**Kick-off: servo motor with square flange**

Builders of handling and packaging machines need a small servo motor for fast, repeated horizontal moves. We plan 12,000 a year. It is a premium product: performance and life come before cost. Processes and suppliers are open.

**Performance**
- 1.2 N m continuous at standstill, 1 N m at 8,000 rpm, 6.4 N m peak.
- Rotor inertia at most 0.5 kg cm², because the moves are short.
- Absolute position over many turns, without a homing run.
- No holding brake.

**Machine interface (fixed)**
- 58 mm square flange, pilot 40 j6 and 2.5 mm high, four M5 cap screws on a 63 mm circle, put in from the motor's side.
- Plain shaft end 9 k6 × 20 mm, with an M3 centre thread.
- Belt pull of 250 N at the middle of the shaft end, and 60 N of thrust into the shaft.

**Electrical interface (fixed)**
- A drive on 400 V mains with a 560 V link.
- One cable with a nine-pole M15 push-pull plug. It carries three phases, earth, and one pair that both feeds (7 to 12 V) and reads the position sensor.
- The drive must also learn the winding temperature over that pair.
- The fitter must be able to point the cable forward, rearward or to either side after mounting.

**Room and mass**
- At most 200 mm behind the flange face and 65 mm above the shaft axis, connector included, whichever way it points.
- Motors stand side by side at 65 mm pitch.
- At most 2 kg.

**Environment and life**
- 40 °C air, bolted to a 10 mm metal plate of about 230 × 130 mm, with no fan.
- Body to IP65; IP54 is enough at the shaft exit.
- 30,000 hours at a mean 3,000 rpm under the full belt pull.

# The design

## What the numbers ask for

Three load cases size the motor.

- **Heat:** with no fan, 1.2 N m at standstill loses 67 W, and 1 N m at 8,000 rpm loses 47 + 25 + 5 = 77 W in copper, iron and friction.
- **Speed:** 1 N m at 8,000 rpm is 838 rad/s × 1 N m = 840 W.
- **Belt pull:** 250 N acts 10 mm ahead of the flange face. The bearing centres lie 9 and 110.5 mm behind it, so the front bearing carries 250 × 120.5 / 101.5 = 297 N and the rear one 47 N.

## A slim rotor in a 58 mm square

The stator can be about 50 mm across once the walls and clamping bolts have their room. I take a 30.2 mm bore and a 65.8 mm stack. At 1.2 N m the shear in the gap is 1.2 / (2π × 0.0149² × 0.0658) = 13 kPa, which is reasonable without a fan. The peak asks for 70 kPa, so the iron will be well saturated.

| Choice | Taken | Alternative | Why the alternative loses |
|---|---|---|---|
| Rotor | 29 mm over the magnets | 34 mm, 48 mm long | Same D²L, but 1.37 times the inertia, just over the limit; slots shrink from 4.9 to 2.4 mm deep |
| Poles | 6, with 9 teeth | 10, with 12 teeth | 667 Hz at 8,000 rpm instead of 400 Hz, so more iron loss |
| Stator | Nine separate teeth | One-piece ring | The winding needle must pass a 1.6 mm slot mouth |
| Body | Extruded tube, two cast ends | One cast can | 1° of draft over 104.5 mm is 1.8 mm a side; the wall behind the screw heads is only 2 mm |

## Winding and iron

Each tooth takes 60 turns of 0.45 mm wire: 9.5 mm² of copper in about 20 mm² of half slot. Three coils in series make a phase. I estimate 0.55 N m per ampere, so 2.2 A at standstill and, saturation not counted, 12 A at the peak. Cold copper loss is 3 × 2.2² × 3.2 Ω = 46 W, and about 67 W hot. The voltage at 8,000 rpm is estimated at 315 V, under the 560 / √2 = 396 V that the link can give.

The stator sees 400 Hz, so it gets 0.35 mm low-loss sheet. The rotor's flux is steady, and 0.5 mm sheet serves there.

Each tooth has a dovetail, so nine wound teeth slide together into a ring. The tube is heated and shrunk over it, 0.075 to 0.1 mm tight. At 107 °C aluminium outgrows steel by 11.5 × 10⁻⁶ × 50 × 87 = 0.05 mm, which leaves at least 0.025 mm on a ring of true size; the ring's own tolerance must still be set. Potting carries heat from the coils to the tube.

## Holding the magnets and calming the cogging

Eighteen magnets sit in shallow pockets under a 0.2 mm glass band. At 8,000 rpm their pull loads the band to about 100 N / (0.2 × 66 mm) = 8 MPa. The running gap is (30.2 − 29.4) / 2 = 0.4 mm.

Nine teeth and six poles cog every 20°. The rotor is three rows, each turned 6° from the last, which leaves about 13% of the basic cogging wave. One lamination does for all rows: its tab runs in one of three flutes in the shaft.

Inertia is ½ × 0.336 kg × (1.45 cm)² = 0.35 kg cm², plus 0.03 for the brass balance rings.

## Shaft and bearings

A 12 × 28 × 8 bearing in front locates the shaft between a shoulder and a circlip. It sits well forward in the flange: with its centre 13 mm behind the face instead of 9, it would carry 250 × 120.5 / 97.5 = 309 N and last (5,400 / 309)³ × 10⁶ turns = 29,700 h, just short of the brief. A bigger bearing would last too, but its hub would be thicker. A 10 × 26 × 8 bearing at the rear slides in its seat, so heat growth goes rearward. A wave washer preloads it with 56 N/mm × 0.7 mm = 39 N.

The preload pushes the shaft forward, so 60 N of thrust leaves about 20 N on the front inner ring's press fit. That ring has no shoulder ahead of it, but even 7 µm tight it grips with about 20 MPa and holds 20 × π × 12 × 5.7 × 0.1 = 430 N on the 5.7 mm that the undercut and the ring's edge leave it.

The weakest shaft section is the 8.6 mm undercut at the flange face. Bending is 250 × 10 / 62.5 = 40 MPa and peak torsion 6,400 / 125 = 51 MPa. The notch about doubles the first and adds half to the second: √(80² + 3 × 77²) = 155 MPa, against a fatigue strength of about 250 MPa for C45.

## Screw heads in the corners, bolts beside them

The mounting screws enter from behind the flange, so the body tube is a cross whose four hollows clear the M5 heads. The rear housing is wider, so the screws are laid in from the side and turned with a ball-ended key. Four M4 tie bolts stand 14° round from them, inside the arms, and clamp flange, tube and rear housing. At 1.4 N m each pulls 1.4 / (0.2 × 0.004) = 1.75 kN. Friction at the joint then holds 4 × 1,750 × 0.15 × 0.0285 = 30 N m against the 6.4 N m peak.

The torque is low on purpose. Hot aluminium stretches each bolt by up to 0.11 mm and adds up to 2.1 kN.

## One cable, any direction

A bought M15 receptacle swivels from −120° to +180°, with 0° forward, so it reaches all four directions. Its six leads pass down the swivel's bore. The phase and earth leads loop beside the encoder, and that slack takes the twist. Phases end in a plug whose socket stands on the winding's circuit board and reaches through the bearing shield. Earth ends on a bare boss. The data pair plugs into the encoder, which also reads the winding's Pt1000.

The encoder is a bought 36 mm absolute multi-turn unit on a 1:10 taper.

## Pieces at 12,000 a year

| Piece | Material | Process | What it asks of the shape |
|---|---|---|---|
| Front flange, rear housing, rear cover | Aluminium A380 | Die casting, then turning | Draft, even walls, 0.5 mm stock on spigots and joint faces |
| Stator housing | Aluminium 6063-T6 | Extruded, sawn, bored | One section; bolt holes and key come free |
| Shaft | Steel C45 | Turned, ground | Centres at both ends, undercuts |
| Tie bolts | 23MnB4 | Cold headed, thread rolled | Shank at the rolling diameter |
| Stator sheets | M270-35A | Stamped | Interlocks instead of welds |
| Rotor sheets | M400-50A | Stamped | The same |
| Tooth insulators | PBT-GF30 V0 | Injection moulding | Draft along the shaft |
| Balance rings | Brass C360 | Turned | Metal to drill away |
| Winding board | FR4 | Etched | Links coils and star point |

Bearings, encoder, connector, magnets, seals and screws are bought.

## Sealing

Flange, rear housing and cover each enter a 50 mm bore with a spigot and the same 47 × 1.5 O-ring. The gland is 1.2 mm deep, so the cord is squeezed 20%. The shaft exit has only the bearing's own seal.

## Assembly and service

1. Wind the teeth, close the ring, and solder on the board.
2. Shrink on the tube, pot the winding, and press in the locating pins.
3. Build and balance the rotor, and press it into the flange's bearing.
4. Fit the rear housing, then guide the rotor in from the front. The 26 mm rear bearing passes the 30.2 mm bore.
5. Tighten the tie bolts, fit the connector, plug in the phases, and screw down the earth lead.
6. Fit and align the encoder, then close the cover.

For service the cover comes off with four screws and two pry notches. A screw in the encoder hub's M4 thread jacks it off its taper. The potted stator is replaced whole, with its tube.

## Check against the brief

Release waits for the buyer's answer on sideways cables and for the stator ring's tolerance, the grease check and the sums, changes and tests named below.

| Target | Verdict |
|---|---|
| 1.2 N m, 1 N m at 8,000 rpm, 6.4 N m peak | To be tested, once the peak current is worked out with saturation |
| Inertia ≤ 0.5 kg cm² | Met: about 0.38 |
| Absolute position; winding temperature; no brake | Met by the encoder and Pt1000; no brake is fitted |
| Flange, shaft end, plug | Met: 58 mm square, pilot 40 j6 × 2.5, four 5.5 mm holes on 63 mm; 9 k6 × 20 with M3; nine-pole M15 |
| 250 N and 60 N on the shaft | Met for strength: 155 MPa of about 250 in the undercut, 20 N of about 430 on the press fit |
| 400 V drive | To be tested: 315 V estimated |
| Cable in four directions | Met: 0°, ±90° and 180° lie within the swivel's range |
| ≤ 200 mm behind the flange face, ≤ 65 mm above the axis | Met: 176.7 mm with the connector pointing rearward, and 54.6 mm |
| 65 mm pitch | Met with cables forward or rearward: 58 mm wide. Missed with cables sideways: the connector reaches 43.7 mm from its axis, which leaves about 9 mm to the next one, too little for a plug. Nor can a plug pass over it: its ring is wider than the 16.3 mm nose, and 54.6 + 16.3 = 71 mm is already above the 65 mm allowed. Turned 30° short of square, a plug passes beside the next connector, 65 × sin 30° = 32.5 mm from its axis. Question to the buyer: is that slant sideways enough for motors in a row? |
| ≤ 2 kg | Met: about 1.7 kg |
| 40 °C air, no fan | To be tested: housing estimated at 107 °C, encoder limit 115 °C |
| IP65 body, IP54 shaft exit | To be tested |
| 30,000 h | Met for bearing fatigue: (5,400 / 297)³ × 10⁶ turns = 33,400 h. Grease life to be confirmed |
| Premium cost | Not costed |

The front bearing has only 11% of its hours in reserve. The order must name its 5,400 N rating: with the 5,100 N that some makers give, it would last 28,100 h. The bearing's maker must still confirm that its grease lasts 30,000 h at 107 °C. The encoder has only 8 K in hand. If the 107 °C stands for 67 W, 77 W would give 40 + 67 × 77 / 67 = 117 °C. The estimate must be redone for 8,000 rpm, and above 115 °C the encoder needs a higher limit. Hot tie bolts press on the flange with up to 3,850 N / 24 mm² = 160 MPa, about the casting's yield strength, so the bolts need thinner shanks (the flange has no room for wider heads), and clamp loss after heat cycles must be tested.

design.py (build123d, millimetres) builds the pieces and their assembly, and ends with product, the parts list, where each made piece names the folder of its shop programs. Its other words: bodies: what moves as one, the first standing still; joins: how the copies of a body hold; joints: a tree, each at 0 in the pose drawn; holds_by: the pair that keeps a setting, or hand, or load; stops: copies that meet at the end of a range; cables: drawn only; order: each copy with the way it comes from, and how far; show: about six seconds of the product at work; stands: false if it is held, hung or bolted down; mounted: what a wall, door or bench holds; in_place: wound, tied or threaded where it sits; carries: the load of its use; yearly: how many are made in a year; spec: the ratings, loads, sizes and flows of such a product; drives: what moves each axis; tools: tool points with their payload; tolerances: datums, sizes and fits that matter, by piece. Part 1 of 3:

FILE: design.py
"""Brushless servo motor with a 58 mm flange and one swivelling connector: nine teeth, six poles, 1.2 N m, no brake."""
import math

from build123d import *


# Motor pieces are drawn with Z along the shaft, rearward, and Y up. Most names in _AT for places along the shaft are distances behind the flange face.
BODY_LENGTH = 155.5
STOCK = 0.5  # machining stock on the castings
TOOL_R = 0.2  # root of turned shoulders
CAST_R = 0.8  # inside corners of the castings
CORE_DRAFT = 3.5  # on short cores
LEAD_IN = 0.5
BREAK = 0.3
HOLE_CHAMFER = 0.2

# ISO 286 limits, lower and upper, for the nominal sizes that take them
FITS = {"9 k6": (0.001, 0.010), "10 m5": (0.006, 0.012), "12 m5": (0.007, 0.015), "26 G7": (0.007, 0.028), "28 N7": (-0.028, -0.007),
        "40 j6": (-0.005, 0.011), "50 H7": (0, 0.025)}
COAXIAL = 0.03  # zone for a bearing seat about its spigot, and for the tube's two bores

FLANGE = 58
FLANGE_T = 7
FLANGE_R = 2.5
FLANGE_DRAFT = 1.8
AXIS_HEIGHT = FLANGE / 2
PILOT_D, PILOT_H = 40, 2.5
RECESS_D, RECESS_AT = 35, 0.5
MOUNT_CIRCLE, MOUNT_HOLE = 63, 5.5
TIE_CIRCLE, TIE_ANGLE = 57, 59
TIE_D, TIE_HOLE = 4, 4.3
TIE_SINK_D, TIE_SINK = 7.5, 4.2
TIE_HEAD, TIE_KEY, TIE_SOCKET = 7, 3, 2.2  # head as ISO 4762 M4
TIE_LENGTH, TIE_SHANK, TIE_ROLLED = 116, 3.55, 14  # tightened to 1.4 N m
FRONT_HUB_D, FRONT_HUB_END = 33, 15.5
FRONT_POCKET_AT = 4
SHOULDER_BORE = 21  # clears both bearings' inner rings
RIBS, RIB_T = 6, 2.2

# Spigots with ISO 3601 O-rings 47 x 1.5, the same at all three joints
BORE = 50  # H7
SPIGOT_D, SPIGOT_L, SPIGOT_INSIDE = 49.99, 5.5, 44  # a push fit in the tube, where they centre the rotor
SPIGOT_LIMIT = 0.01  # each way
COVER_SPIGOT_D = 49.96  # it only seals
SPIGOT_LEAD = 0.8
GROOVE_D, GROOVE_W, GROOVE_FROM = 47.6, 2, 1.5
ORING = (47, 1.5)

# Slotted spring pins ISO 8752 2 x 8 clock the flange and the rear housing on the tube
DOWEL_D, DOWEL_L, DOWEL_WALL, DOWEL_POINT, DOWEL_SLOT = 2, 8, 0.4, 0.45, 0.24
DOWEL_R, DOWEL_ANGLE, DOWEL_SLIP, DOWEL_DEPTH = 27.9, 20, 2.1, 4.5  # tight in the tube, free in the castings

# Bearings 6001-2RS and 6000-2RS: bore, outside, width, and the shoulders of inner and outer ring
FRONT_BEARING, FRONT_BEARING_AT = (12, 28, 8, 15.8, 23.4), 5
REAR_BEARING, REAR_BEARING_AT = (10, 26, 8, 14, 21.6), 106.5
FRONT_SEAT_D, REAR_SEAT_D = FRONT_BEARING[1] - 0.02, REAR_BEARING[1] + 0.02  # N7, pressed; G7, free to slide
BEARING_R, SEAL_SINK, SEAL_T = 0.3, 0.4, 0.8
BALL_D, BALLS, RACE_PLAY = 4.76, 7, 0.01
CIRCLIP_T, CIRCLIP_LUG, CIRCLIP_B, CIRCLIP_HOLE, CIRCLIP_GAP = 1.2, 4.8, 2.9, 2, 5.4  # DIN 472 28 x 1.2
CIRCLIP_GROOVE_D, CIRCLIP_GROOVE_W = 29.4, 1.3
CIRCLIP_TURN = -100
WAVE_OD, WAVE_ID, WAVE_T, WAVE_HIGH, WAVE_FREE = 25.6, 21.4, 0.35, 1.4, 2.1  # 56 N/mm
SHIM_T = 0.5  # chosen in steps of 0.1 to set the wave washer's height

# Cross-shaped body: half the width of an arm, and its reach from the axis
ARM, REACH = 18.2, 28.8
EDGE_R, HOLLOW_R = 1.5, 3
HEAD_ROOM = 8.9  # the tube's hollows clear the mounting screws' heads, ISO 4762 M5
REAR_L, COVER_T = 41, 3
REAR_AT = BODY_LENGTH - COVER_T - REAR_L
COVER_AT = BODY_LENGTH - COVER_T
HOUSING_L = REAR_AT - FLANGE_T
EXTRUDED_BORE = 49
KEY_W, KEY_TO, KEY_R, KEY_ANGLE = 5.8, 23.2, 0.4, 180  # an extruded rib, left ahead of the stack, that keys the stator and its potting
REAR_ARM, SWELL_L, REAR_DRAFT = 20, 7.5, 0.9
COVER_DRAFT, COVER_EDGE_R = 3, 0.8
PRY_W, PRY_H, PRY_FROM, PRY_ASIDE, PRY_ANGLES = 5, 1, 25.6, -11, (180, 270)  # notches for a blade, outside the seal
LABEL_W, LABEL_L, LABEL_R, LABEL_T, LABEL_AT = 24, 43.5, 2, 0.15, 8
RATING_AT = 40

# Inside of the rear housing, from its front face
SHIELD_FROM = 4.5
REAR_HUB_D = 31
ROOM_D, ROOM_DRAFT, ROOM_R = 47.5, 1.7, 0.6
WINDOW_R, WINDOW_W, WINDOW_SPAN, SENSOR_SPAN = 18.7, 2.8, 18, 12  # cored ways through the shield for the phase socket and the sensor's plug
SOCKET_WAY = (12, 5, 2.1)  # the first is milled out to this
BOSS_R, BOSS_TOP, BOSS_W, BOSS_SCREW, BOSS_THREAD = 21, 15, 6.4, 3, 7.5  # for the encoder's tether and the earth lead
EARTH_ANGLE = 152
BOSS_ANGLES = (0, 180, EARTH_ANGLE)
PAD_RIB_AT, PAD_RIB_D, PAD_RIB_END = 22.8, 4.8, 34.5
PAD_HEIGHT, PAD_W, PAD_R = 28.4, 25.6, 3.2
TIE_CORE, FRONT_CORE, REAR_CORE = (3.1, 9), (4.2, 15), (4.6, 17)  # diameter and depth
LEAD_HOLE = 12
TIE_THREAD = 11.5  # every blind thread is tapped 3.5 pitches or more past its screw's tip, 2.5 of them for the tap's lead
COVER_CIRCLE, COVER_ANGLE = 56.6, 32
COVER_SCREW, COVER_THREAD, COVER_HOLE, COVER_SINK, COVER_KEY = 3, 7, 3.4, 6.8, 2
CSK_HEAD = 1.12  # ISO 10642: the head's radius over the thread's diameter
PITCH = {2.5: 0.45, 3: 0.5, 4: 0.7}
SCREW_L = {"cover": 8, "base": 10, "boss": 6, "encoder": 12, "hood": 16}

# Stator: a tooth points along X
TEETH = 9
TOOTH_PITCH = 360 / TEETH
STATOR_TURN = 60  # brings the phase socket to the top and a tooth onto the key
STACK_AT, SHEETS, SHEET_T = 28, 188, 0.35  # thin low-loss sheet, for 400 Hz at 8,000 rpm
STACK_L = SHEETS * SHEET_T
STATOR_D, STATOR_BORE = 50.1, 30.2  # the housing is shrunk on at 200 C, 0.075 to 0.1 tight, and grips up to 150 C; air gap 0.4
TOOTH_W, SHOE_W = 5.2, 8.8
SLOT_FROM, SLOT_TO, SLOT_R = 16.2, 21.1, 0.3
TONGUE_AT, TONGUE_NECK, TONGUE_H, TONGUE_FLARE = 23.7, 1.1, 0.8, 15  # a dovetail, so the teeth lock into a ring
TONGUE_R, TONGUE_PLAY = 0.2, 0.02
TOOTH_INTERLOCKS = ([(18.7, 0)], (4, 1), 0.3)  # places, size, height; in line with the flux and clear of the yoke
INTERLOCK_GRIP = 0.02
PEG_AT, PEG_HOLE, PEG_D, PEG_L = 22.9, 1.5, 1.58, 2
HORN_W, HORN_PLAY = 0.8, 0.02
CAP_D, CAP_W, CAP_BASE, CAP_WALL, CAP_DRAFT = 48.4, 14, 1.2, 1.2, 0.6  # passes the next tooth's tongue
SADDLE_H, SADDLE_R = 2.8, 0.8
CAP_WALL_H, CAP_H, CAP_POST = 6, 8, (1.8, 3)
PIN_CIRCLE_R, PIN_ANGLE, PIN_TOWER = 22.8, 10, 2.66
PIN_D, PIN_HOLE, PIN_L, PIN_SUNK = 1.02, 0.94, 7.5, 3  # the pin's knurl bites 0.08
LINER_T, LINER_PROUD, LINER_LAP, LINER_GAP, LAP_GAP = 0.18, 2, 2.5, 0.1, 0.02
COIL_GAP = LINER_GAP + 2 * (2 * LINER_T + LAP_GAP)
COIL_INSET, WIRE_D, WRAP_D, WRAP_H = 0.25, 0.45, 1.9, 0.9
BOARD_OD, BOARD_ID, BOARD_T, BOARD_HOLE = 48.6, 31.2, 1.6, 1.4
PHASE_SOCKET, PHASE_SOCKET_R, PHASE_PLUG, PHASE_PLUGGED = (4.2, 10.4, 16), 1, (3, 9, 10.5), 6  # the plug passes the connector's bore
PHASE_PITCH, TAIL_AT, TAIL_D, TAIL_L, TAIL_HOLE = 3, 17.6, 0.9, 2.2, 1.1
SENSOR_R, SENSOR_ANGLE, SENSOR_D, SENSOR_L, SENSOR_FROM = 17.6, -20, 1.6, 6, 4.2
SENSOR_NOTCH = 2.2
POTTING_FRONT, POTTING_REAR = 8, 11.5  # beyond the stack

# Rotor
POLES, ROWS, ROW_SKEW = 6, 3, 6
ROW_SHEETS, CORE_SHEET_T = 44, 0.5  # its flux is steady, so plain sheet serves
ROW_L = ROW_SHEETS * CORE_SHEET_T
CORE_L = ROWS * ROW_L
CORE_D, CORE_BORE, CORE_FLAT = 27.8, 13, 12
CORE_BORE_LIMIT = 0.025  # each way, so that every core grips the knurl
CORE_INTERLOCKS = ([(0, side * 9.6) for side in (-1, 1)], (4, 1), 0.4)
TAB_W, TAB_TO, FLUTE_W, FLUTE_FLOOR = 2.9, 5.9, 3, 5.7  # each row's tabs run in a flute of their own, which sets the skew
MAGNET_D, MAGNET_W, MAGNET_PLAY, MAGNET_EDGE = 29, 11, 0.1, 0.2
MAGNET_L = ROW_L - 0.4  # a row varies by 0.25 and a magnet by 0.1
BAND_T = 0.2
BALANCE_D, BALANCE_T = 28, 3

# Shaft: end 9 k6 x 20 with a centre hole DIN 332 D M3; bearing seats m5
SHAFT_D, SHAFT_OUT = 9.005, 20  # ground to the middle of k6
JOURNAL_OVER = 0.01
RELIEF, RELIEF_L, RELIEF_R, RELIEF_ANGLE = 0.2, 2, 0.4, 15
CENTRE_THREAD, CENTRE_DEPTH, CENTRE_MOUTH = 3, 10.5, 5.3
COLLAR_D, NECK_D = 15.5, 12.4
KNURL_D = 13.06  # a straight knurl whose crests are ground to this, 0.06 tight in the cores; drawn smooth
TAPER_AT, TAPER_L, TAPER_D, TAPER = 122, 10, 9, 0.1
SHAFT_END = TAPER_AT + TAPER_L

# Encoder, from the tether's seat
ENCODER_AT = REAR_AT + BOSS_TOP
ENCODER_D, ENCODER_L, ENCODER_WALL, ENCODER_LIFT = 36, 16, 1.5, 1
ENCODER_HUB_D, ENCODER_HUB_FROM, ENCODER_HUB_TO, ENCODER_SCREW_SEAT = 12, -3.5, 14.5, 9.5
BACK_OFF = 4  # thread in the hub's floor, where a screw jacks it off the taper
DISC_D, DISC_AT, DISC_T = 30, 11, 1
TETHER_T, TETHER_W, TETHER_RING = 0.3, 7, (18, 28)
SOCKET_R, SOCKET, PLUG = 13, (3.6, 6, 3), (2.4, 4.8, 4)
DATA_ANGLE, SENSE_ANGLE, PLUG_PITCH, PLUG_PLAY, SOCKET_FLOOR = 76, 36, 2, 0.04, 0.5
CHIP, CHIP_R, CHIP_ANGLES = (5, 5, 1), 11.5, (170, 240, 310)  # scanner, turn counter, line interface

# Connector: M15 receptacle on a 25 mm flange. Drawn upright from the pad, nose toward -Y
SWIVEL_AT = 133
PAD_Z = AXIS_HEIGHT + PAD_HEIGHT
BASE_W, BASE_H, BASE_R = 25, 5.9, 3
BASE_HOLES, BASE_HOLE, BASE_SCREW, BASE_THREAD, SCALLOP = 19.8, 2.7, 2.5, 5.7, 5.2
TURRET_D, TURRET_H, DECK_H, DECK_R = 24.6, 14, 16.8, 2
SLEEVE_D, SLEEVE_FROM, BEAD_D, BEAD_H = 20, 3, 22, 2  # the base's bores
SLEEVE_BORE, SLEEVE_BORE_AT = 10.5, -1.5  # set forward, so that the hood's seal passes inside its screw
SWIVEL_PLAY, SWIVEL_RANGE, STOP_LUG, STOP_FROM, STOP_INSIDE = 0.05, (-120, 180), 20, 1.8, 17
SWIVEL_ORING, SWIVEL_ORING_AT, HOOD_ORING = (18, 1), 6.4, (12, 1)
GLAND_W, GLAND_DEPTH = 1.3, 0.8  # both are squeezed 20% and fill 76% of it
HOOK_W, HOOK_INSIDE, HOOK_TOP, HOOK_SLIDE = 13, 10.4, 15.4, 2.8  # the hood's lip, which slides under the deck's front
GASKET_OD, GASKET_ID, GASKET_T, GASKET_SEAT = 20, 15, 1, 0.8  # squeezed 20%, fills 84% of its seat
BARREL_D, BARREL_Z, HOOD_FRONT, HOOD_BACK = 18.5, 15.9, 33, 11.3
RIDGE_FRONT, RIDGE_BACK = (6.4, 25.2), (8.4, 26.2)  # width and height of the hood's flat top
RIDGE_FLANK, CREASE, CREASE_ANGLE = (0.5, 0.9), 0.3, 36
HOOD_CLEAR, HOOD_RAMP, HOOD_DRAFT, HOOD_BLEND = 12.8, 16.8, 2.5, 1.5
HOOD_MARKS, MARK_DEPTH = ((-29.5, 4), (0, 6.6)), 0.15  # ejector marks: place and diameter
HOOD_SCREW_AT, HOOD_SCREW, HOOD_THREAD = 7.6, 2.5, 8.5
TORX_POINTS, TORX_ROOTS = 2.4, 1.75  # ISO 10664 T8
DUCT_FLOOR, DUCT_TOP, CHAMBER_D, CHAMBER_END = 17.8, 22, 14, 18.5
FUNNEL_L, FUNNEL_ANGLE = 4, 45  # guides the leads from the duct to the contacts
NOSE_D, NOSE_BORE, NOSE_L, NOSE_LAND, NOSE_RIM = 15.4, 14.2, 10.7, 0.45, 0.7
NOSE_SHANK, NOSE_FLOOR, GRIP = 7, 1.5, 0.06  # GRIP: interference of nose, insert and contacts
LAND_W, LAND_TURN, LAND_RAMP, KEYWAY_TURN, KEYWAY = 9, 65, (3.5, 2), 238, (3, 2.2, 1.6)
INSERT_D, INSERT_SUNK = 12.6, 4.2
CAVITY_D, CAVITY_L = 2.3, 3.5
CONTACT_D, CONTACT_L, CONTACT_TIP, EARTH_LEAD = 1.6, 13, 6, 3
CRIMP_SUNK, CRIMP_CHAMBER = 4, 1.8  # each crimp lies in a chamber of its own: 5.3 of creepage to the shell, 9.9 to the data pair
INSERT_L = CONTACT_L + CRIMP_SUNK
CLIP_AT, CLIP_W, CLIP_L, CLIP_T, CLIP_BITE = 6.5, 1.4, 3, 0.2, 0.1  # spring from the earth contact to the nose
POWER_TIP, DATA_TIP = 1, 0.6
PHASE_PINS = ((3.5, 2.3), (0, 4), (-3.5, 2.3))
EARTH_PIN = (0, -3.3)
DATA_PINS = ((-4.7, -1), (-3.1, -3.5))
EMPTY_PINS = ((4.7, -1), (3.1, -3.5), (0, 0))
INSERT_FACE = HOOD_FRONT + NOSE_L - INSERT_SUNK

# Leads and earth terminal
PHASE_LEAD, SIGNAL_LEAD = 1.3, 0.7
BUSH_D, BUSH_BORE, BUSH_RIM, BUSH_T, BUSH_L = 11.85, 10, 13.4, 0.7, 5.2
LUG_D, LUG_HOLE, LUG_T, LUG_TURN = 5.7, 3.2, 0.75, 48
LUG_BARREL, LUG_CRIMP, LUG_REACH, LUG_H = 3.3, 4.5, 5.2, 7.5
LOCK_OD, LOCK_ID, LOCK_T, LOCK_SPLIT = 5.6, 3.1, 1, 0.2  # DIN 7980 M3, pressed flat

ON_BASE = (Align.CENTER, Align.CENTER, Align.MIN)
UNDER = (Align.CENTER, Align.CENTER, Align.MAX)
FLIP = Rot(180, 0, 0)


def lean(depth, angle):
    return depth * math.tan(math.radians(angle))


def polar(radius, angle):
    return radius * math.cos(math.radians(angle)), radius * math.sin(math.radians(angle))


def profile(points):
    """A half section for a revolve about Z, through (r, z) or (r, z, corner radius)."""
    with BuildSketch() as section:
        Polygon(*[p[:2] for p in points], align=None)
        for r, z, radius in [p for p in points if len(p) == 3]:
            fillet(section.vertices().sort_by_distance((r, z, 0))[0], radius)
    return Plane.XZ * section.sketch


def cross(arm, reach, z):
    """The body's section."""
    with BuildSketch(Plane.XY.offset(z)) as section:
        RectangleRounded(2 * reach, 2 * arm, EDGE_R)
        RectangleRounded(2 * arm, 2 * reach, EDGE_R)
        fillet(section.vertices().sort_by_distance((0, 0, 0))[:4], HOLLOW_R)
    return section.sketch


def spigot_contour(face, way, d=SPIGOT_D):
    """The turned spigot, from its tip to the joint face; way is the side that it stands on."""
    r, tip = d / 2, face + way * SPIGOT_L
    return [(r - lean(SPIGOT_LEAD + STOCK, 30), tip + way * STOCK), (r, tip - way * SPIGOT_LEAD), (r, face, TOOL_R), (FLANGE * 0.72, face)]


def spigot_cut(face, way, d=SPIGOT_D):
    contour = spigot_contour(face, way, d)
    return profile([*contour, (contour[-1][0], contour[0][1])])


def groove_edges(face, way):
    return face + way * GROOVE_FROM, face + way * (GROOVE_FROM + GROOVE_W)


def groove_cut(face, way):
    near, far = groove_edges(face, way)
    return profile([(GROOVE_D / 2, near), (BORE / 2, near), (BORE / 2, far), (GROOVE_D / 2, far)])


def spigot_casting(face, way):
    """The cast flank that the spigot is turned from, from its tip to the joint face's stock."""
    outer = SPIGOT_D / 2 + STOCK
    return [(outer - lean(SPIGOT_L, 2), face + way * SPIGOT_L), (outer, face + way * STOCK, CAST_R)]


def bore_cut(contour):
    return profile([(0, contour[0][1]), *contour, (0, contour[-1][1])])


def drilled_depth(d, thread):
    return thread + 2 * PITCH[d]


def tapped_hole(d, thread, mouth=0):
    """A blind tapped hole, down from z = 0, with its chamfer and its 140 degree drill point."""
    core, depth = (d - PITCH[d]) / 2, drilled_depth(d, thread)
    with BuildPart() as hole:
        revolve(bore_cut([(d / 2 + 2 * mouth, mouth), *[(d / 2, -mouth)] * bool(mouth), (d / 2, -thread), (core, -thread), (core, -depth), (0.01, -depth - lean(core, 20))]), Axis.Z)
    return hole.part


def dowel_hole(d, point):
    """A blind hole for a spring pin, down from z = 0, made by a drill with that point angle."""
    with BuildPart() as hole:
        revolve(bore_cut([(d / 2, 0), (d / 2, -DOWEL_DEPTH), (0.01, -DOWEL_DEPTH - lean(d / 2, 90 - point / 2))]), Axis.Z)
    return hole.part


def pockets(hub_d, depth):
    """Cored pockets between a bearing hub and its spigot, from z = 0 up; they leave the radial ribs."""
    with BuildPart() as cores:
        with BuildSketch() as mouths:
            Circle(SPIGOT_INSIDE / 2)
            Circle(hub_d / 2, mode=Mode.SUBTRACT)
            with PolarLocations(SPIGOT_INSIDE / 2, RIBS):
                Rectangle(SPIGOT_INSIDE / 2, RIB_T, mode=Mode.SUBTRACT)
            fillet(mouths.vertices(), 1.6)
        extrude(amount=depth, taper=CORE_DRAFT)
        fillet(cores.edges().group_by(Axis.Z)[-1], CAST_R)
    return cores.part


# ---------------------------------------------------------------- housing

DOWEL_AT = polar(DOWEL_R, DOWEL_ANGLE)
FRONT_SEAT_END = FRONT_BEARING_AT + FRONT_BEARING[2]
PILOT_CONTOUR = [(RECESS_D / 2 - 1, -PILOT_H), (PILOT_D / 2 - LEAD_IN, -PILOT_H), (PILOT_D / 2, LEAD_IN - PILOT_H), (PILOT_D / 2, 0, TOOL_R), (FLANGE * 0.72, 0)]
FRONT_SEAT_CONTOUR = [(FRONT_SEAT_D / 2 + BREAK + STOCK, RECESS_AT - STOCK), (FRONT_SEAT_D / 2, RECESS_AT + BREAK), (FRONT_SEAT_D / 2, FRONT_SEAT_END, TOOL_R),
                      (SHOULDER_BORE / 2, FRONT_SEAT_END), (SHOULDER_BORE / 2, FRONT_HUB_END + STOCK)]


def flange_casting():
    pilot, seat, hub, floor = PILOT_D / 2 + STOCK, FRONT_BEARING[1] / 2 - BREAK, FRONT_HUB_D / 2, FRONT_SEAT_END - STOCK
    rim, mouth, tip = SPIGOT_D / 2 + 2, SHOULDER_BORE / 2 - STOCK, FLANGE_T + SPIGOT_L
    with BuildPart() as casting:
        with BuildSketch(Plane.XY.offset(-STOCK)):
            side = FLANGE + 2 * lean(STOCK, FLANGE_DRAFT)
            RectangleRounded(side, side, FLANGE_R)
        extrude(amount=FLANGE_T + 2 * STOCK, taper=FLANGE_DRAFT)
        Cylinder(rim, 3 * FLANGE_T, mode=Mode.SUBTRACT)
        revolve(profile([
            (rim, -STOCK), (pilot, -STOCK, CAST_R), (pilot - lean(PILOT_H, CORE_DRAFT), -PILOT_H - STOCK), (RECESS_D / 2 + lean(STOCK, 6), -PILOT_H - STOCK),
            (RECESS_D / 2 - lean(PILOT_H + RECESS_AT, 6), RECESS_AT, CAST_R), (seat, RECESS_AT), (seat - lean(floor, 2.4), floor, CAST_R), (mouth, floor),
            (mouth - lean(3, 6), FRONT_HUB_END), (hub, FRONT_HUB_END, CAST_R), (hub + lean(FRONT_HUB_END - tip, 2), tip, LEAD_IN),
            *spigot_casting(FLANGE_T, 1), (rim, FLANGE_T + STOCK)]), Axis.Z)
        with Locations(Pos(0, 0, tip) * FLIP):
            add(pockets(FRONT_HUB_D + 1.8, tip - FRONT_POCKET_AT), mode=Mode.SUBTRACT)
    return casting.part


def make_front_flange():
    with BuildPart() as flange:
        add(flange_casting())
        revolve(spigot_cut(FLANGE_T, 1), Axis.Z, mode=Mode.SUBTRACT)
        revolve(groove_cut(FLANGE_T, 1), Axis.Z, mode=Mode.SUBTRACT)
        revolve(profile([*PILOT_CONTOUR, (PILOT_CONTOUR[-1][0], -2 * PILOT_H), (PILOT_CONTOUR[0][0], -2 * PILOT_H)]), Axis.Z, mode=Mode.SUBTRACT)
        revolve(bore_cut(FRONT_SEAT_CONTOUR), Axis.Z, mode=Mode.SUBTRACT)
        with Locations((0, 0, FRONT_BEARING_AT)):
            Cylinder(CIRCLIP_GROOVE_D / 2, CIRCLIP_GROOVE_W, align=UNDER, mode=Mode.SUBTRACT)
        with PolarLocations(MOUNT_CIRCLE / 2, 4, start_angle=45), Locations(FLIP):
            CounterSinkHole(MOUNT_HOLE / 2, MOUNT_HOLE / 2 + BREAK, counter_sink_angle=90)
        with PolarLocations(TIE_CIRCLE / 2, 4, start_angle=TIE_ANGLE), Locations(FLIP):
            CounterBoreHole(TIE_HOLE / 2, TIE_SINK_D / 2, TIE_SINK)
            Cone(TIE_SINK_D / 2, TIE_SINK_D / 2 + HOLE_CHAMFER, HOLE_CHAMFER, align=UNDER, mode=Mode.SUBTRACT)
        with Locations((*DOWEL_AT, FLANGE_T)):
            add(dowel_hole(DOWEL_SLIP, 118), mode=Mode.SUBTRACT)
    return flange.part


def housing_bore(face, way, depth, inside):
    """A bore for a spigot or the stator, with the O-ring's lead-in."""
    r = BORE / 2
    return [(r + lean(SPIGOT_LEAD + STOCK, 20), face - way * STOCK), (r, face + way * SPIGOT_LEAD), (r, face + way * depth, TOOL_R), (inside, face + way * depth)]


KEY_END, KEY_CLEAR = STACK_AT - CAP_BASE - BREAK - FLANGE_T, CAP_D / 2 + TOOL_R
FRONT_BORE_CONTOUR = housing_bore(0, 1, SPIGOT_L + STOCK, KEY_TO - BREAK)
STATOR_BORE_CONTOUR = [*housing_bore(HOUSING_L, -1, REAR_AT - STACK_AT + TOOL_R, KEY_CLEAR), (KEY_CLEAR, KEY_END, TOOL_R), (KEY_TO - BREAK, KEY_END)]


def extruded_bore():
    """The tube's hollow, with the key that stands between the pin towers of a front insulator."""
    with BuildSketch() as hollow:
        Circle(EXTRUDED_BORE / 2)
        with Locations(Rot(0, 0, KEY_ANGLE) * Pos(KEY_TO, 0)):
            Rectangle(KEY_W, KEY_W, align=(Align.MIN, Align.CENTER), mode=Mode.SUBTRACT)
        fillet(hollow.vertices().sort_by_distance(polar(KEY_TO, KEY_ANGLE))[:4], KEY_R)
    return hollow.sketch


def tube_section():
    """The extruded profile. Its hollows are arcs about the mounting holes."""
    corner = polar(MOUNT_CIRCLE / 2, 45)[0]
    with BuildSketch() as section:
        add(cross(ARM, REACH, 0))
        Rectangle(2 * corner, 2 * corner)
        with PolarLocations(MOUNT_CIRCLE / 2, 4, start_angle=45):
            Circle(HEAD_ROOM / 2, mode=Mode.SUBTRACT)
        fillet(section.vertices().sort_by_distance((0, 0, 0))[:8], HOLLOW_R)
        add(extruded_bore(), mode=Mode.SUBTRACT)
        with PolarLocations(TIE_CIRCLE / 2, 4, start_angle=TIE_ANGLE):
            Circle(TIE_HOLE / 2, mode=Mode.SUBTRACT)
    return section.sketch


def make_stator_housing():
    with BuildPart() as housing:
        extrude(tube_section(), amount=HOUSING_L)
        revolve(bore_cut(FRONT_BORE_CONTOUR), Axis.Z, mode=Mode.SUBTRACT)
        revolve(bore_cut(STATOR_BORE_CONTOUR), Axis.Z, mode=Mode.SUBTRACT)
        with Locations(Pos(*DOWEL_AT) * FLIP, Pos(*DOWEL_AT, HOUSING_L)):
            add(dowel_hole(DOWEL_D, 118), mode=Mode.SUBTRACT)
    return housing.part


REAR_SEAT_END = REAR_BEARING_AT + REAR_BEARING[2] + WAVE_HIGH + SHIM_T - REAR_AT
REAR_SEAT_CONTOUR = [(REAR_SEAT_D / 2 + LEAD_IN + STOCK, -SPIGOT_L - STOCK), (REAR_SEAT_D / 2, LEAD_IN - SPIGOT_L), (REAR_SEAT_D / 2, REAR_SEAT_END, TOOL_R),
                     (SHOULDER_BORE / 2, REAR_SEAT_END), (SHOULDER_BORE / 2, SWELL_L + STOCK)]
COVER_BORE_CONTOUR = housing_bore(REAR_L, -1, SPIGOT_L + STOCK, BORE / 2 - 1.5)
SENSOR_WAY = STATOR_TURN + SENSOR_ANGLE


def encoder_room():
    """The rear housing's hollow, less the bosses and the ribs that take the connector's screws."""
    back = REAR_L + STOCK
    with BuildPart() as room:
        with Locations((0, 0, SWELL_L)):
            Cone(ROOM_D / 2, ROOM_D / 2 + lean(back - SWELL_L, ROOM_DRAFT), back - SWELL_L, align=ON_BASE, rotation=(0, 0, -90))
        with BuildSketch(Plane.XY.offset(BOSS_TOP)):
            with Locations(*[Rot(0, 0, a) * Pos(BOSS_R + 2, 0) for a in BOSS_ANGLES]):
                SlotCenterToCenter(4, BOSS_W)
        extrude(amount=BOSS_TOP - SWELL_L + 0.2, dir=(0, 0, -1), taper=-CORE_DRAFT, mode=Mode.SUBTRACT)
        with BuildSketch(Plane.XY.offset(PAD_RIB_END)):
            with Locations((0, PAD_RIB_AT + 2)), GridLocations(BASE_HOLES, 0, 2, 1):
                SlotCenterToCenter(4, PAD_RIB_D, rotation=90)
        extrude(amount=PAD_RIB_END - SWELL_L + 0.2, dir=(0, 0, -1), taper=-ROOM_DRAFT, mode=Mode.SUBTRACT)
        roots = [edge for edge in room.faces().sort_by(SortBy.AREA)[-1].edges() if edge.geom_type not in (GeomType.CIRCLE, GeomType.LINE)]
        fillet([*room.edges().group_by(Axis.Z)[0], *roots], ROOM_R)
    return room.part


def corner_core(d, depth):
    with BuildPart() as core:
        Cone(d / 2, d / 2 - lean(depth, ROOM_DRAFT), depth, align=ON_BASE)
        fillet(core.edges().sort_by(Axis.Z)[-1], CAST_R)
    return core.part


def rear_housing_casting():
    seat, floor, mouth = REAR_BEARING[1] / 2 - BREAK, REAR_SEAT_END - STOCK, SHOULDER_BORE / 2 - STOCK
    back = REAR_L + STOCK
    with BuildPart() as casting:
        loft([cross(ARM, REACH, -STOCK), cross(REAR_ARM, AXIS_HEIGHT, SWELL_L)], ruled=True)
        extrude(cross(REAR_ARM, AXIS_HEIGHT, SWELL_L), amount=back - SWELL_L, taper=REAR_DRAFT)
        revolve(bore_cut([*spigot_casting(0, -1), (SPIGOT_D / 2 + 1.4, -STOCK), (SPIGOT_D / 2 + 1.4, 0)]), Axis.Z)
        add(encoder_room(), mode=Mode.SUBTRACT)
        revolve(bore_cut([(seat, -SPIGOT_L), (seat - lean(floor + SPIGOT_L, 3), floor, CAST_R), (mouth, floor), (mouth - lean(3, 6), SWELL_L)]), Axis.Z, mode=Mode.SUBTRACT)
        with Locations((0, 0, -SPIGOT_L)):
            add(pockets(REAR_HUB_D, SPIGOT_L + SHIELD_FROM), mode=Mode.SUBTRACT)
        with BuildSketch(Plane.XY.offset(SWELL_L)):  # ways for the phase socket and for the sensor's pair
            for middle, span in ((90, WINDOW_SPAN), (SENSOR_WAY, SENSOR_SPAN)):
                SlotArc(CenterArc((0, 0), WINDOW_R, middle - span / 2, span, mode=Mode.PRIVATE), WINDOW_W)
        extrude(amount=SWELL_L - SHIELD_FROM + 0.1, dir=(0, 0, -1), taper=-5.5, mode=Mode.SUBTRACT)
        with Locations((0, 0, -STOCK)):  # the eight corners are cored against porosity
            with PolarLocations(TIE_CIRCLE / 2, 4, start_angle=TIE_ANGLE):
                add(corner_core(*TIE_CORE), mode=Mode.SUBTRACT)
            with PolarLocations(COVER_CIRCLE / 2, 4, start_angle=90 - TIE_ANGLE):
                add(corner_core(*FRONT_CORE), mode=Mode.SUBTRACT)
        with Locations((0, 0, back)), PolarLocations(TIE_CIRCLE / 2, 4, start_angle=TIE_ANGLE), Locations(FLIP):
            add(corner_core(*REAR_CORE), mode=Mode.SUBTRACT)
    return casting.part


def make_rear_housing():
    pad = Plane(origin=(0, PAD_HEIGHT, SWIVEL_AT - REAR_AT), x_dir=(1, 0, 0), z_dir=(0, 1, 0))
    with BuildPart() as housing:
        add(rear_housing_casting())
        revolve(spigot_cut(0, -1), Axis.Z, mode=Mode.SUBTRACT)
        revolve(groove_cut(0, -1), Axis.Z, mode=Mode.SUBTRACT)
        revolve(bore_cut(REAR_SEAT_CONTOUR), Axis.Z, mode=Mode.SUBTRACT)
        split(bisect_by=Plane.XY.offset(REAR_L), keep=Keep.BOTTOM)
        revolve(bore_cut(COVER_BORE_CONTOUR), Axis.Z, mode=Mode.SUBTRACT)
        with PolarLocations(TIE_CIRCLE / 2, 4, start_angle=TIE_ANGLE), Locations(FLIP):
            add(tapped_hole(TIE_D, TIE_THREAD, HOLE_CHAMFER), mode=Mode.SUBTRACT)
        with Locations(Pos(*DOWEL_AT) * FLIP):
            add(dowel_hole(DOWEL_SLIP, 140), mode=Mode.SUBTRACT)
        with BuildSketch():
            with Locations((0, WINDOW_R)):
                RectangleRounded(*SOCKET_WAY)
        extrude(amount=SWELL_L + STOCK, mode=Mode.SUBTRACT)
        with Locations((0, 0, REAR_L)), PolarLocations(COVER_CIRCLE / 2, 4, start_angle=COVER_ANGLE):
            add(tapped_hole(COVER_SCREW, COVER_THREAD, HOLE_CHAMFER), mode=Mode.SUBTRACT)
        with Locations(*[(*polar(BOSS_R, a), BOSS_TOP) for a in BOSS_ANGLES]):
            add(tapped_hole(BOSS_SCREW, BOSS_THREAD), mode=Mode.SUBTRACT)
        with BuildSketch(pad):
            RectangleRounded(PAD_W, PAD_W, PAD_R)
        extrude(amount=1, mode=Mode.SUBTRACT)
        with Locations(pad):
            Cylinder(LEAD_HOLE / 2, 8, align=UNDER, mode=Mode.SUBTRACT)
            with GridLocations(BASE_HOLES, BASE_HOLES, 2, 2):
                add(tapped_hole(BASE_SCREW, BASE_THREAD, HOLE_CHAMFER), mode=Mode.SUBTRACT)
    return housing.part


def pry_notches():
    with BuildPart() as notch:
        for z, less in ((-STOCK, 0), (PRY_H, lean(PRY_H + STOCK, 10))):
            with BuildSketch(Plane.XY.offset(z)):
                with Locations((PRY_FROM + PRY_W / 2, PRY_ASIDE)):
                    RectangleRounded(PRY_W - 2 * less, PRY_W + STOCK - 2 * less, CAST_R + BREAK - less)
        loft(ruled=True)
    return [Rot(0, 0, a) * notch.part for a in PRY_ANGLES]


def cover_casting():
    less = lean(REAR_L - SWELL_L, REAR_DRAFT) - lean(STOCK, COVER_DRAFT)
    rim = SPIGOT_D / 2 + 1.6
    with BuildPart() as casting:
        extrude(cross(REAR_ARM - less, AXIS_HEIGHT - less, -STOCK), amount=COVER_T + STOCK, taper=COVER_DRAFT)
        fillet(casting.edges().group_by(Axis.Z)[-1], COVER_EDGE_R)
        Cylinder(SPIGOT_INSIDE / 2, 2 * STOCK, align=UNDER, mode=Mode.SUBTRACT)
        revolve(profile([(SPIGOT_INSIDE / 2 - 2, 1), (SPIGOT_INSIDE / 2 - 2, 0), (SPIGOT_INSIDE / 2 - lean(SPIGOT_L, CORE_DRAFT), 0, CAST_R), (SPIGOT_INSIDE / 2, -SPIGOT_L),
                         *spigot_casting(0, -1), (rim, -STOCK), (rim, 1)]), Axis.Z)
        add(pry_notches(), mode=Mode.SUBTRACT)
    return casting.part


def make_rear_cover():
    with BuildPart() as cover:
        add(cover_casting())
        revolve(spigot_cut(0, -1, COVER_SPIGOT_D), Axis.Z, mode=Mode.SUBTRACT)
        revolve(groove_cut(0, -1), Axis.Z, mode=Mode.SUBTRACT)
        with Locations((0, 0, COVER_T)), PolarLocations(COVER_CIRCLE / 2, 4, start_angle=COVER_ANGLE):
            CounterSinkHole(COVER_HOLE / 2, COVER_SINK / 2, counter_sink_angle=90)
    return cover.part


def make_tie_bolt():
    """Longer than stock screws: the thread is rolled up from the shank."""
    shank, thread, run_out = TIE_SHANK / 2, TIE_D / 2, TIE_ROLLED - TIE_LENGTH
    with BuildPart() as bolt:
        revolve(bore_cut([(TIE_HEAD / 2, TIE_D, 0.4), (TIE_HEAD / 2, 0), (shank, 0, TOOL_R), (shank, run_out), (thread, run_out), (thread, -TIE_LENGTH)]), Axis.Z)
        with BuildSketch(Plane.XY.offset(TIE_D)):
            RegularPolygon(TIE_KEY / 2, 6, major_radius=False)
        extrude(amount=-TIE_SOCKET, mode=Mode.SUBTRACT)
    return bolt.part


def make_locating_pin():
    with BuildPart() as pin:
        Cylinder(DOWEL_D / 2, DOWEL_L)
        chamfer(pin.edges().filter_by(GeomType.CIRCLE), DOWEL_POINT, DOWEL_WALL / 2)
        Hole(DOWEL_D / 2 - DOWEL_WALL)
        Box(DOWEL_SLOT, DOWEL_D, DOWEL_L, align=(Align.CENTER, Align.MAX, Align.CENTER), mode=Mode.SUBTRACT)
    return pin.part


def make_label():
    with BuildPart() as label:
        with BuildSketch():
            RectangleRounded(LABEL_W, LABEL_L, LABEL_R)
        extrude(amount=LABEL_T)
    return label.part


# ---------------------------------------------------------------- stator

def flank(x, gap=0):
    """The point at X = x on the edge of a tooth's share of the ring, less half a gap."""
    return x, lean(x, TOOTH_PITCH / 2) - gap / 2 / math.cos(math.radians(TOOTH_PITCH / 2))


def interlock(long, wide, high):
    """The trapezoid by which an interlock is pushed up, along X."""
    with BuildPart() as rise:
        with BuildSketch(Plane.XZ):
            Trapezoid(long, high, 45, align=(Align.CENTER, Align.MIN))
        extrude(amount=wide / 2, both=True)
    return rise.part


def lamination(outline, thickness, locks, last):
    """A sheet with interlocks, each pressed between the sheared flanks of the next; the last of a stack is pierced there instead."""
    places, (long, wide), high = locks
    with BuildPart() as sheet:
        extrude(outline, amount=thickness)
        with Locations(*places):
            if last:
                Box(long, wide - INTERLOCK_GRIP, thickness, align=ON_BASE, mode=Mode.SUBTRACT)
            else:
                add(Pos(0, 0, thickness) * interlock(long, wide, high))
                add(interlock(long, wide - INTERLOCK_GRIP, high), mode=Mode.SUBTRACT)
    return sheet.part


def dovetail(play):
    """The tongue, or with play its groove, standing on the joint line."""
    high = TONGUE_H + play
    with BuildSketch() as tongue:
        Trapezoid(TONGUE_NECK + 2 * (play + lean(high, TONGUE_FLARE)), high, 90 - TONGUE_FLARE, align=(Align.CENTER, Align.MAX), rotation=180)
        fillet(tongue.vertices().group_by(Axis.Y)[-1], TONGUE_R + play)
    return Pos(TONGUE_AT, 0) * tongue.sketch


def tooth_outline():
    with BuildSketch() as tooth:
        Polygon(*[(x, side * flank(x)[1]) for x, side in ((SLOT_TO, -1), (BORE, -1), (BORE, 1), (SLOT_TO, 1))], align=None)
        Rectangle(SLOT_TO, TOOTH_W, align=(Align.MIN, Align.CENTER))
        Rectangle(SLOT_FROM, SHOE_W, align=(Align.MIN, Align.CENTER))
        Circle(STATOR_D / 2, mode=Mode.INTERSECT)
        Circle(STATOR_BORE / 2, mode=Mode.SUBTRACT)
        fillet([v for v in tooth.vertices() if abs(v.Y) < SHOE_W / 2 + 0.1 and v.X > STATOR_BORE / 2 and v.X < SLOT_TO + 0.1], SLOT_R)
        add(dovetail(0), rotation=TOOTH_PITCH / 2)
        add(dovetail(TONGUE_PLAY), rotation=-TOOTH_PITCH / 2, mode=Mode.SUBTRACT)
    return tooth.sketch


def make_stator_lamination(last=False):
    with BuildPart() as sheet:
        add(lamination(tooth_outline(), SHEET_T, TOOTH_INTERLOCKS, last))
        with Locations((PEG_AT, 0)):
            Hole(PEG_HOLE / 2)
    return sheet.part


def make_stator_end_lamination():
    return make_stator_lamination(last=True)


PIN_PLACES = [polar(PIN_CIRCLE_R, side * PIN_ANGLE) for side in (-1, 1)]


def make_tooth_insulator():
    """Pressed onto the stack's end: the peg holds it, and two horns beside the shoe keep it from turning."""
    inner, span = SLOT_FROM - STATOR_BORE / 2 - 0.1, SHOE_W + 2 * (HORN_PLAY + HORN_W)
    with BuildPart() as cap:
        with BuildSketch():
            with Locations((SLOT_TO, 0)):
                Rectangle(CAP_D, CAP_W, align=(Align.MIN, Align.CENTER))
            Circle(CAP_D / 2, mode=Mode.INTERSECT)
        extrude(amount=CAP_BASE)
        with BuildSketch():  # outer flange with two pin towers
            with Locations((SLOT_TO, 0)):
                Rectangle(CAP_WALL, CAP_W, align=(Align.MIN, Align.CENTER))
        extrude(amount=CAP_WALL_H, taper=CAP_DRAFT)
        with Locations(*PIN_PLACES):
            Cone(PIN_TOWER / 2, PIN_TOWER / 2 - lean(CAP_WALL_H, CAP_DRAFT), CAP_WALL_H, align=ON_BASE)
        with BuildSketch():  # post that carries the board
            with Locations((SLOT_TO, 0)):
                Rectangle(*CAP_POST, align=(Align.MIN, Align.CENTER))
        extrude(amount=CAP_H, taper=CAP_DRAFT)
        with BuildSketch():  # inner flange
            with Locations((SLOT_FROM, 0)):
                Rectangle(inner, span, align=(Align.MAX, Align.CENTER))
        extrude(amount=CAP_WALL_H, taper=CAP_DRAFT)
        with BuildSketch(Plane.YZ.offset(SLOT_FROM - 0.5)) as saddle:
            Rectangle(TOOTH_W, SADDLE_H, align=(Align.CENTER, Align.MIN))
            fillet(saddle.vertices().group_by(Axis.Y)[-1], SADDLE_R)
        extrude(amount=SLOT_TO - SLOT_FROM + 1)
        with Locations(*[(x, y, CAP_WALL_H) for x, y in PIN_PLACES]):
            Cylinder(PIN_HOLE / 2, PIN_SUNK, align=UNDER, mode=Mode.SUBTRACT)
        with Locations((PEG_AT, 0)):
            Cylinder(PEG_D / 2, PEG_L, align=UNDER)
        with Locations((SLOT_FROM - inner / 2, 0)), GridLocations(0, span - HORN_W, 1, 2):
            Box(inner, HORN_W, PEG_L, align=UNDER)
        tips = cap.edges().group_by(Axis.Z)[0]
        chamfer([*tips.filter_by(GeomType.CIRCLE), *tips.filter_by(Axis.X).sort_by(Axis.Y)[1:3]], 0.2)
    return cap.part


LINER_L = STACK_L + 2 * LINER_PROUD


def make_slot_liner():
    """Stuck into the slot on the tooth's +Y side, about the middle of the stack. After winding, its two flaps are folded over the coil and lapped."""
    side, near, far, lap = TOOTH_W / 2, SLOT_FROM + LINER_T, SLOT_TO - LINER_T, SLOT_FROM + LINER_LAP
    over, under = LINER_GAP + 2 * LINER_T, COIL_GAP - 2 * LINER_T
    with BuildPart() as liner:
        with BuildSketch() as section:
            Polygon(flank(lap, under), flank(SLOT_FROM, under), (SLOT_FROM, side), (SLOT_TO, side), flank(SLOT_TO, LINER_GAP), flank(SLOT_FROM, LINER_GAP),
                    flank(SLOT_FROM, over), flank(far, over), (far, side + LINER_T), (near, side + LINER_T), flank(near, COIL_GAP), flank(lap, COIL_GAP), align=None)
            outer, inner = section.vertices().group_by(Axis.Y)[:2]
            fillet(outer, SLOT_R)
            fillet(inner, SLOT_R - LINER_T)
        extrude(amount=LINER_L / 2, both=True)
    return liner.part


def make_coil():
    """Sixty turns round one tooth, with both ends wrapped on the pins."""
    # The turns are drawn as their envelope
    side, length, corner = TOOTH_W / 2 + LINER_T, STACK_L + 2 * SADDLE_H, SADDLE_H - LINER_PROUD
    top = STACK_L / 2 + CAP_WALL_H
    with BuildPart() as coil:
        for x in (SLOT_FROM + COIL_INSET, SLOT_TO - COIL_INSET):
            build = flank(x, COIL_GAP)[1] - side
            with BuildSketch(Plane.YZ.offset(x)):
                RectangleRounded(2 * (side + build), length + 2 * build, corner + build)
        loft(ruled=True)
        with BuildSketch(Plane.YZ):
            RectangleRounded(2 * side, length, corner)
        extrude(amount=BORE, mode=Mode.SUBTRACT)
        for x, y in PIN_PLACES:
            with BuildSketch(Plane.YZ.offset(SLOT_TO - 1.2)):
                with Locations((y, top + WIRE_D / 2 + 0.05)):
                    Circle(WIRE_D / 2)
            extrude(amount=x - SLOT_TO + 1.2)
            with Locations((x, y, top)):
                Cylinder(WRAP_D / 2, WRAP_H, align=ON_BASE)
                Cylinder(PIN_D / 2, WRAP_H, align=ON_BASE, mode=Mode.SUBTRACT)
    return coil.part


def make_terminal_pin():
    with BuildPart() as pin:
        Cylinder(PIN_D / 2, PIN_L, align=ON_BASE)
        chamfer(pin.edges().filter_by(GeomType.CIRCLE), 0.2)
    return pin.part


PIN_ANGLES = [k * TOOTH_PITCH + side * PIN_ANGLE for k in range(TEETH) for side in (-1, 1)]
PHASE_TURN = Rot(0, 0, 90 - STATOR_TURN)
PHASE_POLES = (-PHASE_PITCH, 0, PHASE_PITCH)  # U, V, W
TAIL_PLACES = [PHASE_TURN * Pos(TAIL_AT, y) for y in PHASE_POLES]


def board_outline():
    with BuildSketch() as ring:
        Circle(BOARD_OD / 2)
        Circle(BOARD_ID / 2, mode=Mode.SUBTRACT)
        with PolarLocations(SENSOR_R - 2, 1, start_angle=SENSOR_ANGLE):  # the sensor's notch also clocks the board
            SlotCenterToCenter(4, SENSOR_NOTCH, mode=Mode.SUBTRACT)
    return ring.sketch


def make_interconnect_board():
    with BuildPart() as board:
        extrude(board_outline(), amount=BOARD_T)
        with Locations(*[polar(PIN_CIRCLE_R, a) for a in PIN_ANGLES]):
            Hole(BOARD_HOLE / 2)
        with Locations(*TAIL_PLACES):
            Hole(TAIL_HOLE / 2)
    return board.part


def plug_outline(size, play=0):
    with BuildSketch() as keyed:
        Rectangle(size[0] + play, size[1] + play)
        chamfer(keyed.vertices().group_by(Axis.X)[0], 0.6)
    return keyed.sketch


def make_phase_socket():
    """Stands on the interconnect board and reaches through the bearing shield. Its floor is shut against the resin."""
    with BuildPart() as socket:
        with BuildSketch():
            RectangleRounded(*PHASE_SOCKET[:2], PHASE_SOCKET_R)
        extrude(amount=PHASE_SOCKET[2])
        chamfer(socket.edges().group_by(Axis.Z)[-1], BREAK)
        extrude(Pos(0, 0, PHASE_SOCKET[2]) * plug_outline(PHASE_PLUG, PLUG_PLAY), amount=-PHASE_PLUGGED, mode=Mode.SUBTRACT)
        with Locations(*[(TAIL_AT - WINDOW_R, y) for y in PHASE_POLES]):
            Cylinder(TAIL_D / 2, TAIL_L, align=UNDER)
    return socket.part


def make_phase_plug():
    with BuildPart() as plug:
        extrude(plug_outline(PHASE_PLUG), amount=PHASE_PLUG[2])
        chamfer(plug.edges().group_by(Axis.Z)[0], BREAK)
        with Locations(*[(0, y, PHASE_PLUG[2]) for y in PHASE_POLES]):
            Hole(PHASE_LEAD / 2 + 0.1, 3)
    return plug.part


def make_temperature_sensor():
    with BuildPart() as sensor:
        Cylinder(SENSOR_D / 2, SENSOR_L, align=ON_BASE)
        fillet(sensor.edges().sort_by(Axis.Z)[0], 0.5)
    return sensor.part


# Places in the stator, whose origin is the middle of the stack's front face
TOOTH_TURNS = [Rot(0, 0, k * TOOTH_PITCH) for k in range(TEETH)]
MIDDLE = Pos(0, 0, STACK_L / 2)
CAP_PLACES = [turn * end for turn in TOOTH_TURNS for end in (FLIP, Pos(0, 0, STACK_L))]
LINER_PLACES = [turn * MIDDLE * side for turn in TOOTH_TURNS for side in (Location(), FLIP)]
COIL_PLACES = [turn * MIDDLE for turn in TOOTH_TURNS]
TERMINAL_PLACES = [Pos(*polar(PIN_CIRCLE_R, a), STACK_L + CAP_WALL_H - PIN_SUNK) for a in PIN_ANGLES]
BOARD_PLACE = Pos(0, 0, STACK_L + CAP_H)
PHASE_SOCKET_PLACE = BOARD_PLACE * PHASE_TURN * Pos(WINDOW_R, 0, BOARD_T)

PHASE_PLUG_PLACE = PHASE_SOCKET_PLACE * Pos(0, 0, PHASE_SOCKET[2] - PHASE_PLUGGED)
SENSOR_PLACE = Pos(*polar(SENSOR_R, SENSOR_ANGLE), STACK_L + SENSOR_FROM)


def make_potting():
    """Resin, cast under vacuum, that fills the housing round the windings; a mandrel keeps the bore clear."""
    # What soaks into the wrapped coils isn't drawn
    with BuildPart() as resin:
        extrude(Rot(0, 0, -STATOR_TURN) * extruded_bore(), amount=-POTTING_FRONT)
        with BuildSketch():
            RegularPolygon(SLOT_FROM + LINER_T, TEETH, major_radius=False, rotation=TOOTH_PITCH / 2)
            Circle(STATOR_BORE / 2, mode=Mode.SUBTRACT)
            with PolarLocations(0, TEETH):
                add(tooth_outline(), mode=Mode.SUBTRACT)
        extrude(amount=STACK_L)
        with Locations((0, 0, STACK_L)):
            Cylinder(BORE / 2, POTTING_REAR, align=ON_BASE)
        Hole(STATOR_BORE / 2)
        with BuildSketch(Plane.XY.offset(-LINER_PROUD)):
            RegularPolygon(SLOT_TO, TEETH, major_radius=False, rotation=TOOTH_PITCH / 2)
            RegularPolygon(SLOT_FROM, TEETH, major_radius=False, rotation=TOOTH_PITCH / 2, mode=Mode.SUBTRACT)
        extrude(amount=LINER_L, mode=Mode.SUBTRACT)
        for piece, places in ((make_coil(), COIL_PLACES), (make_tooth_insulator(), CAP_PLACES), (make_phase_socket(), [PHASE_SOCKET_PLACE])):
            with Locations(*places):
                add(piece, mode=Mode.SUBTRACT)
        with Locations(BOARD_PLACE):
            add(Solid.extrude(board_outline().face(), (0, 0, BOARD_T)), mode=Mode.SUBTRACT)
        with Locations(*TERMINAL_PLACES):
            Cylinder(PIN_D / 2 + 0.05, PIN_L, align=ON_BASE, mode=Mode.SUBTRACT)
        with Locations(SENSOR_PLACE):
            Cylinder(SENSOR_D / 2 + 0.02, POTTING_REAR, align=ON_BASE, mode=Mode.SUBTRACT)
    return resin.solids().sort_by(SortBy.VOLUME)[-1]


# ---------------------------------------------------------------- rotor

CORE_FROM, CORE_TO = STACK_AT - BALANCE_T, STACK_AT + CORE_L + BALANCE_T
ROW_TURNS = [row * 360 / ROWS + (row - (ROWS - 1) / 2) * ROW_SKEW for row in range(ROWS)]
FLUTE_FROM, FLUTE_TO = STACK_AT - 2, REAR_BEARING_AT + FLUTE_W
REAR_JOURNAL_END = REAR_BEARING_AT + REAR_BEARING[2] + 1
FRONT_JOURNAL, REAR_JOURNAL = FRONT_BEARING[0] + JOURNAL_OVER, REAR_BEARING[0] + JOURNAL_OVER


def relief(r, shoulder, way, over):
    """A DIN 509 E undercut at a ground seat's shoulder; way is the side that the seat lies on."""
    return [(r + over, shoulder + way * (RELIEF_L + over / lean(1, RELIEF_ANGLE))), (r - RELIEF, shoulder + way * (RELIEF_L - RELIEF / lean(1, RELIEF_ANGLE))), (r - RELIEF, shoulder, RELIEF_R)]


def shaft_front(over=0):
    """From the tip to the collar; over is grinding stock."""
    end, journal, collar = SHAFT_D / 2, FRONT_JOURNAL / 2, COLLAR_D / 2
    return [(end - LEAD_IN, -SHAFT_OUT), (end + over, LEAD_IN + over - SHAFT_OUT), *relief(end, 0, -1, over), (journal - BREAK, 0), (journal + over, BREAK + over),
            *relief(journal, FRONT_SEAT_END, -1, over), (collar - BREAK, FRONT_SEAT_END), (collar, FRONT_SEAT_END + BREAK)]


def shaft_rear(over=0, crests=0):
    """From the encoder's taper to the collar; crests is the grinding stock of the knurled seat."""
    tip, taper, journal = (TAPER_D - TAPER * TAPER_L) / 2, TAPER_D / 2, REAR_JOURNAL / 2
    neck, seat, collar = NECK_D / 2, KNURL_D / 2 + crests, COLLAR_D / 2
    return [(tip - BREAK, SHAFT_END), (tip + TAPER * BREAK / 2 + over, SHAFT_END - BREAK - over), (taper + over, TAPER_AT), (taper + over, REAR_JOURNAL_END + 1),
            (journal + over, REAR_JOURNAL_END), *relief(journal, REAR_BEARING_AT, 1, over), (neck, REAR_BEARING_AT), (neck, CORE_TO + 1.5), (seat, CORE_TO + 0.5),
            (seat, CORE_FROM, RELIEF_R), (collar, CORE_FROM)]


def make_shaft():
    mouth = CENTRE_MOUTH / 2
    with BuildPart() as shaft:
        revolve(bore_cut([*shaft_front(), *reversed(shaft_rear())]), Axis.Z)
        with Locations(Pos(0, 0, -SHAFT_OUT) * FLIP, Pos(0, 0, SHAFT_END)):
            add(tapped_hole(CENTRE_THREAD, CENTRE_DEPTH), mode=Mode.SUBTRACT)
            Cone(0, mouth, lean(mouth, 60), align=UNDER, mode=Mode.SUBTRACT)
        for turn in ROW_TURNS:
            with BuildSketch(Plane(Rot(0, 0, turn) * Plane.YZ.offset(FLUTE_FLOOR).location)):
                with Locations((0, (FLUTE_FROM + FLUTE_TO) / 2)):
                    SlotOverall(FLUTE_TO - FLUTE_FROM, FLUTE_W, rotation=90)
            extrude(amount=FLUTE_W, mode=Mode.SUBTRACT)
    return shaft.part


def rotor_outline():
    with BuildSketch() as core:
        Circle(CORE_D / 2)
        with PolarLocations(CORE_FLAT, POLES):  # pockets that locate the magnets
            Rectangle(CORE_D, MAGNET_W + MAGNET_PLAY, align=(Align.MIN, Align.CENTER), mode=Mode.SUBTRACT)
    return core.sketch


def rotor_bore():
    with BuildSketch() as bore:
        Circle(CORE_BORE / 2)
        with Locations((TAB_TO, 0)):
            Rectangle(TAB_W, TAB_W, align=(Align.MIN, Align.CENTER), mode=Mode.SUBTRACT)
        fillet(bore.vertices().group_by(Axis.X)[-2], BREAK)
    return bore.sketch


def make_rotor_lamination(last=False):
    with BuildPart() as sheet:
        add(lamination(rotor_outline(), CORE_SHEET_T, CORE_INTERLOCKS, last))
        extrude(rotor_bore(), amount=CORE_SHEET_T, mode=Mode.SUBTRACT)
    return sheet.part


def make_rotor_end_lamination():
    return make_rotor_lamination(last=True)


def make_magnet():
    with BuildPart() as magnet:
        with BuildSketch():
            with Locations((CORE_FLAT, 0)):
                Rectangle(MAGNET_D, MAGNET_W, align=(Align.MIN, Align.CENTER))
            Circle(MAGNET_D / 2, mode=Mode.INTERSECT)
        extrude(amount=MAGNET_L / 2, both=True)
        chamfer(magnet.faces().sort_by(Axis.X)[0].edges(), MAGNET_EDGE)
    return magnet.part


def ring(outside, inside, length, edge=0):
    with BuildPart() as part:
        Cylinder(outside / 2, length, align=ON_BASE)
        Hole(inside / 2)
        if edge:
            chamfer(part.edges().filter_by(GeomType.CIRCLE), edge)
    return part.part


def make_retaining_band():
    return ring(MAGNET_D + 2 * BAND_T, MAGNET_D, CORE_L)


def make_balance_ring():
    return ring(BALANCE_D, CORE_BORE, BALANCE_T, BREAK)


# ---------------------------------------------------------------- bearings, seals and screws

def raced_ring(bearing, outside, inside):
    with BuildPart() as race:
        add(ring(outside, inside, bearing[2], BEARING_R))
        with Locations((0, 0, bearing[2] / 2)):
            Torus(sum(bearing[3:]) / 4, BALL_D / 2 + RACE_PLAY, mode=Mode.SUBTRACT)
    return race.part


def make_bearing_inner(bearing):
    return raced_ring(bearing, bearing[3], bearing[0])


def make_bearing_outer(bearing):
    return raced_ring(bearing, bearing[1], bearing[4])


def make_bearing_balls(bearing):
    """The balls in their cage."""
    path = sum(bearing[3:]) / 2
    with BuildPart() as balls:
        with Locations((0, 0, bearing[2] / 2)):
            Cylinder(path / 2 + 1, 1)
            Hole(path / 2 - 1)
            with PolarLocations(path / 2, BALLS):
                Sphere(BALL_D / 2)
    return balls.part


def make_bearing_seal(bearing):
    with BuildPart() as seal:
        add(ring(bearing[4], bearing[3] + 0.06, SEAL_T))
        with Locations((0, 0, -0.45)):
            Torus(sum(bearing[3:]) / 4, 0.7, mode=Mode.SUBTRACT)
    return seal.part


def seal_places(bearing):
    return [Pos(0, 0, SEAL_SINK), Pos(0, 0, bearing[2] - SEAL_SINK) * FLIP]


def make_circlip():
    outer = CIRCLIP_GROOVE_D / 2
    reach, across = outer - CIRCLIP_LUG + CIRCLIP_HOLE, CIRCLIP_GAP / 2 + CIRCLIP_HOLE
    turn = math.asin(across / reach)
    with BuildPart() as clip:
        with BuildSketch() as flat:
            Circle(outer + CIRCLIP_B)
            with Locations((0, -0.2 * CIRCLIP_B)):
                Circle(outer - 0.8 * CIRCLIP_B, mode=Mode.SUBTRACT)  # the ring thins towards its lugs
            with Locations(Rot(0, 0, math.degrees(turn))), Locations((-CIRCLIP_GAP / 4, -outer)):
                Rectangle(2 * CIRCLIP_HOLE + CIRCLIP_GAP / 2, 2 * CIRCLIP_LUG)
            mirror(about=Plane.YZ)
            Circle(outer, mode=Mode.INTERSECT)
            Rectangle(CIRCLIP_GAP, 2 * outer, align=(Align.CENTER, Align.MAX), mode=Mode.SUBTRACT)
            fillet(flat.vertices(), 0.2 * CIRCLIP_B)
            with Locations(*[(side * across, -reach * math.cos(turn)) for side in (-1, 1)]):
                Circle(CIRCLIP_HOLE / 2, mode=Mode.SUBTRACT)
        extrude(amount=CIRCLIP_T)
    return clip.part
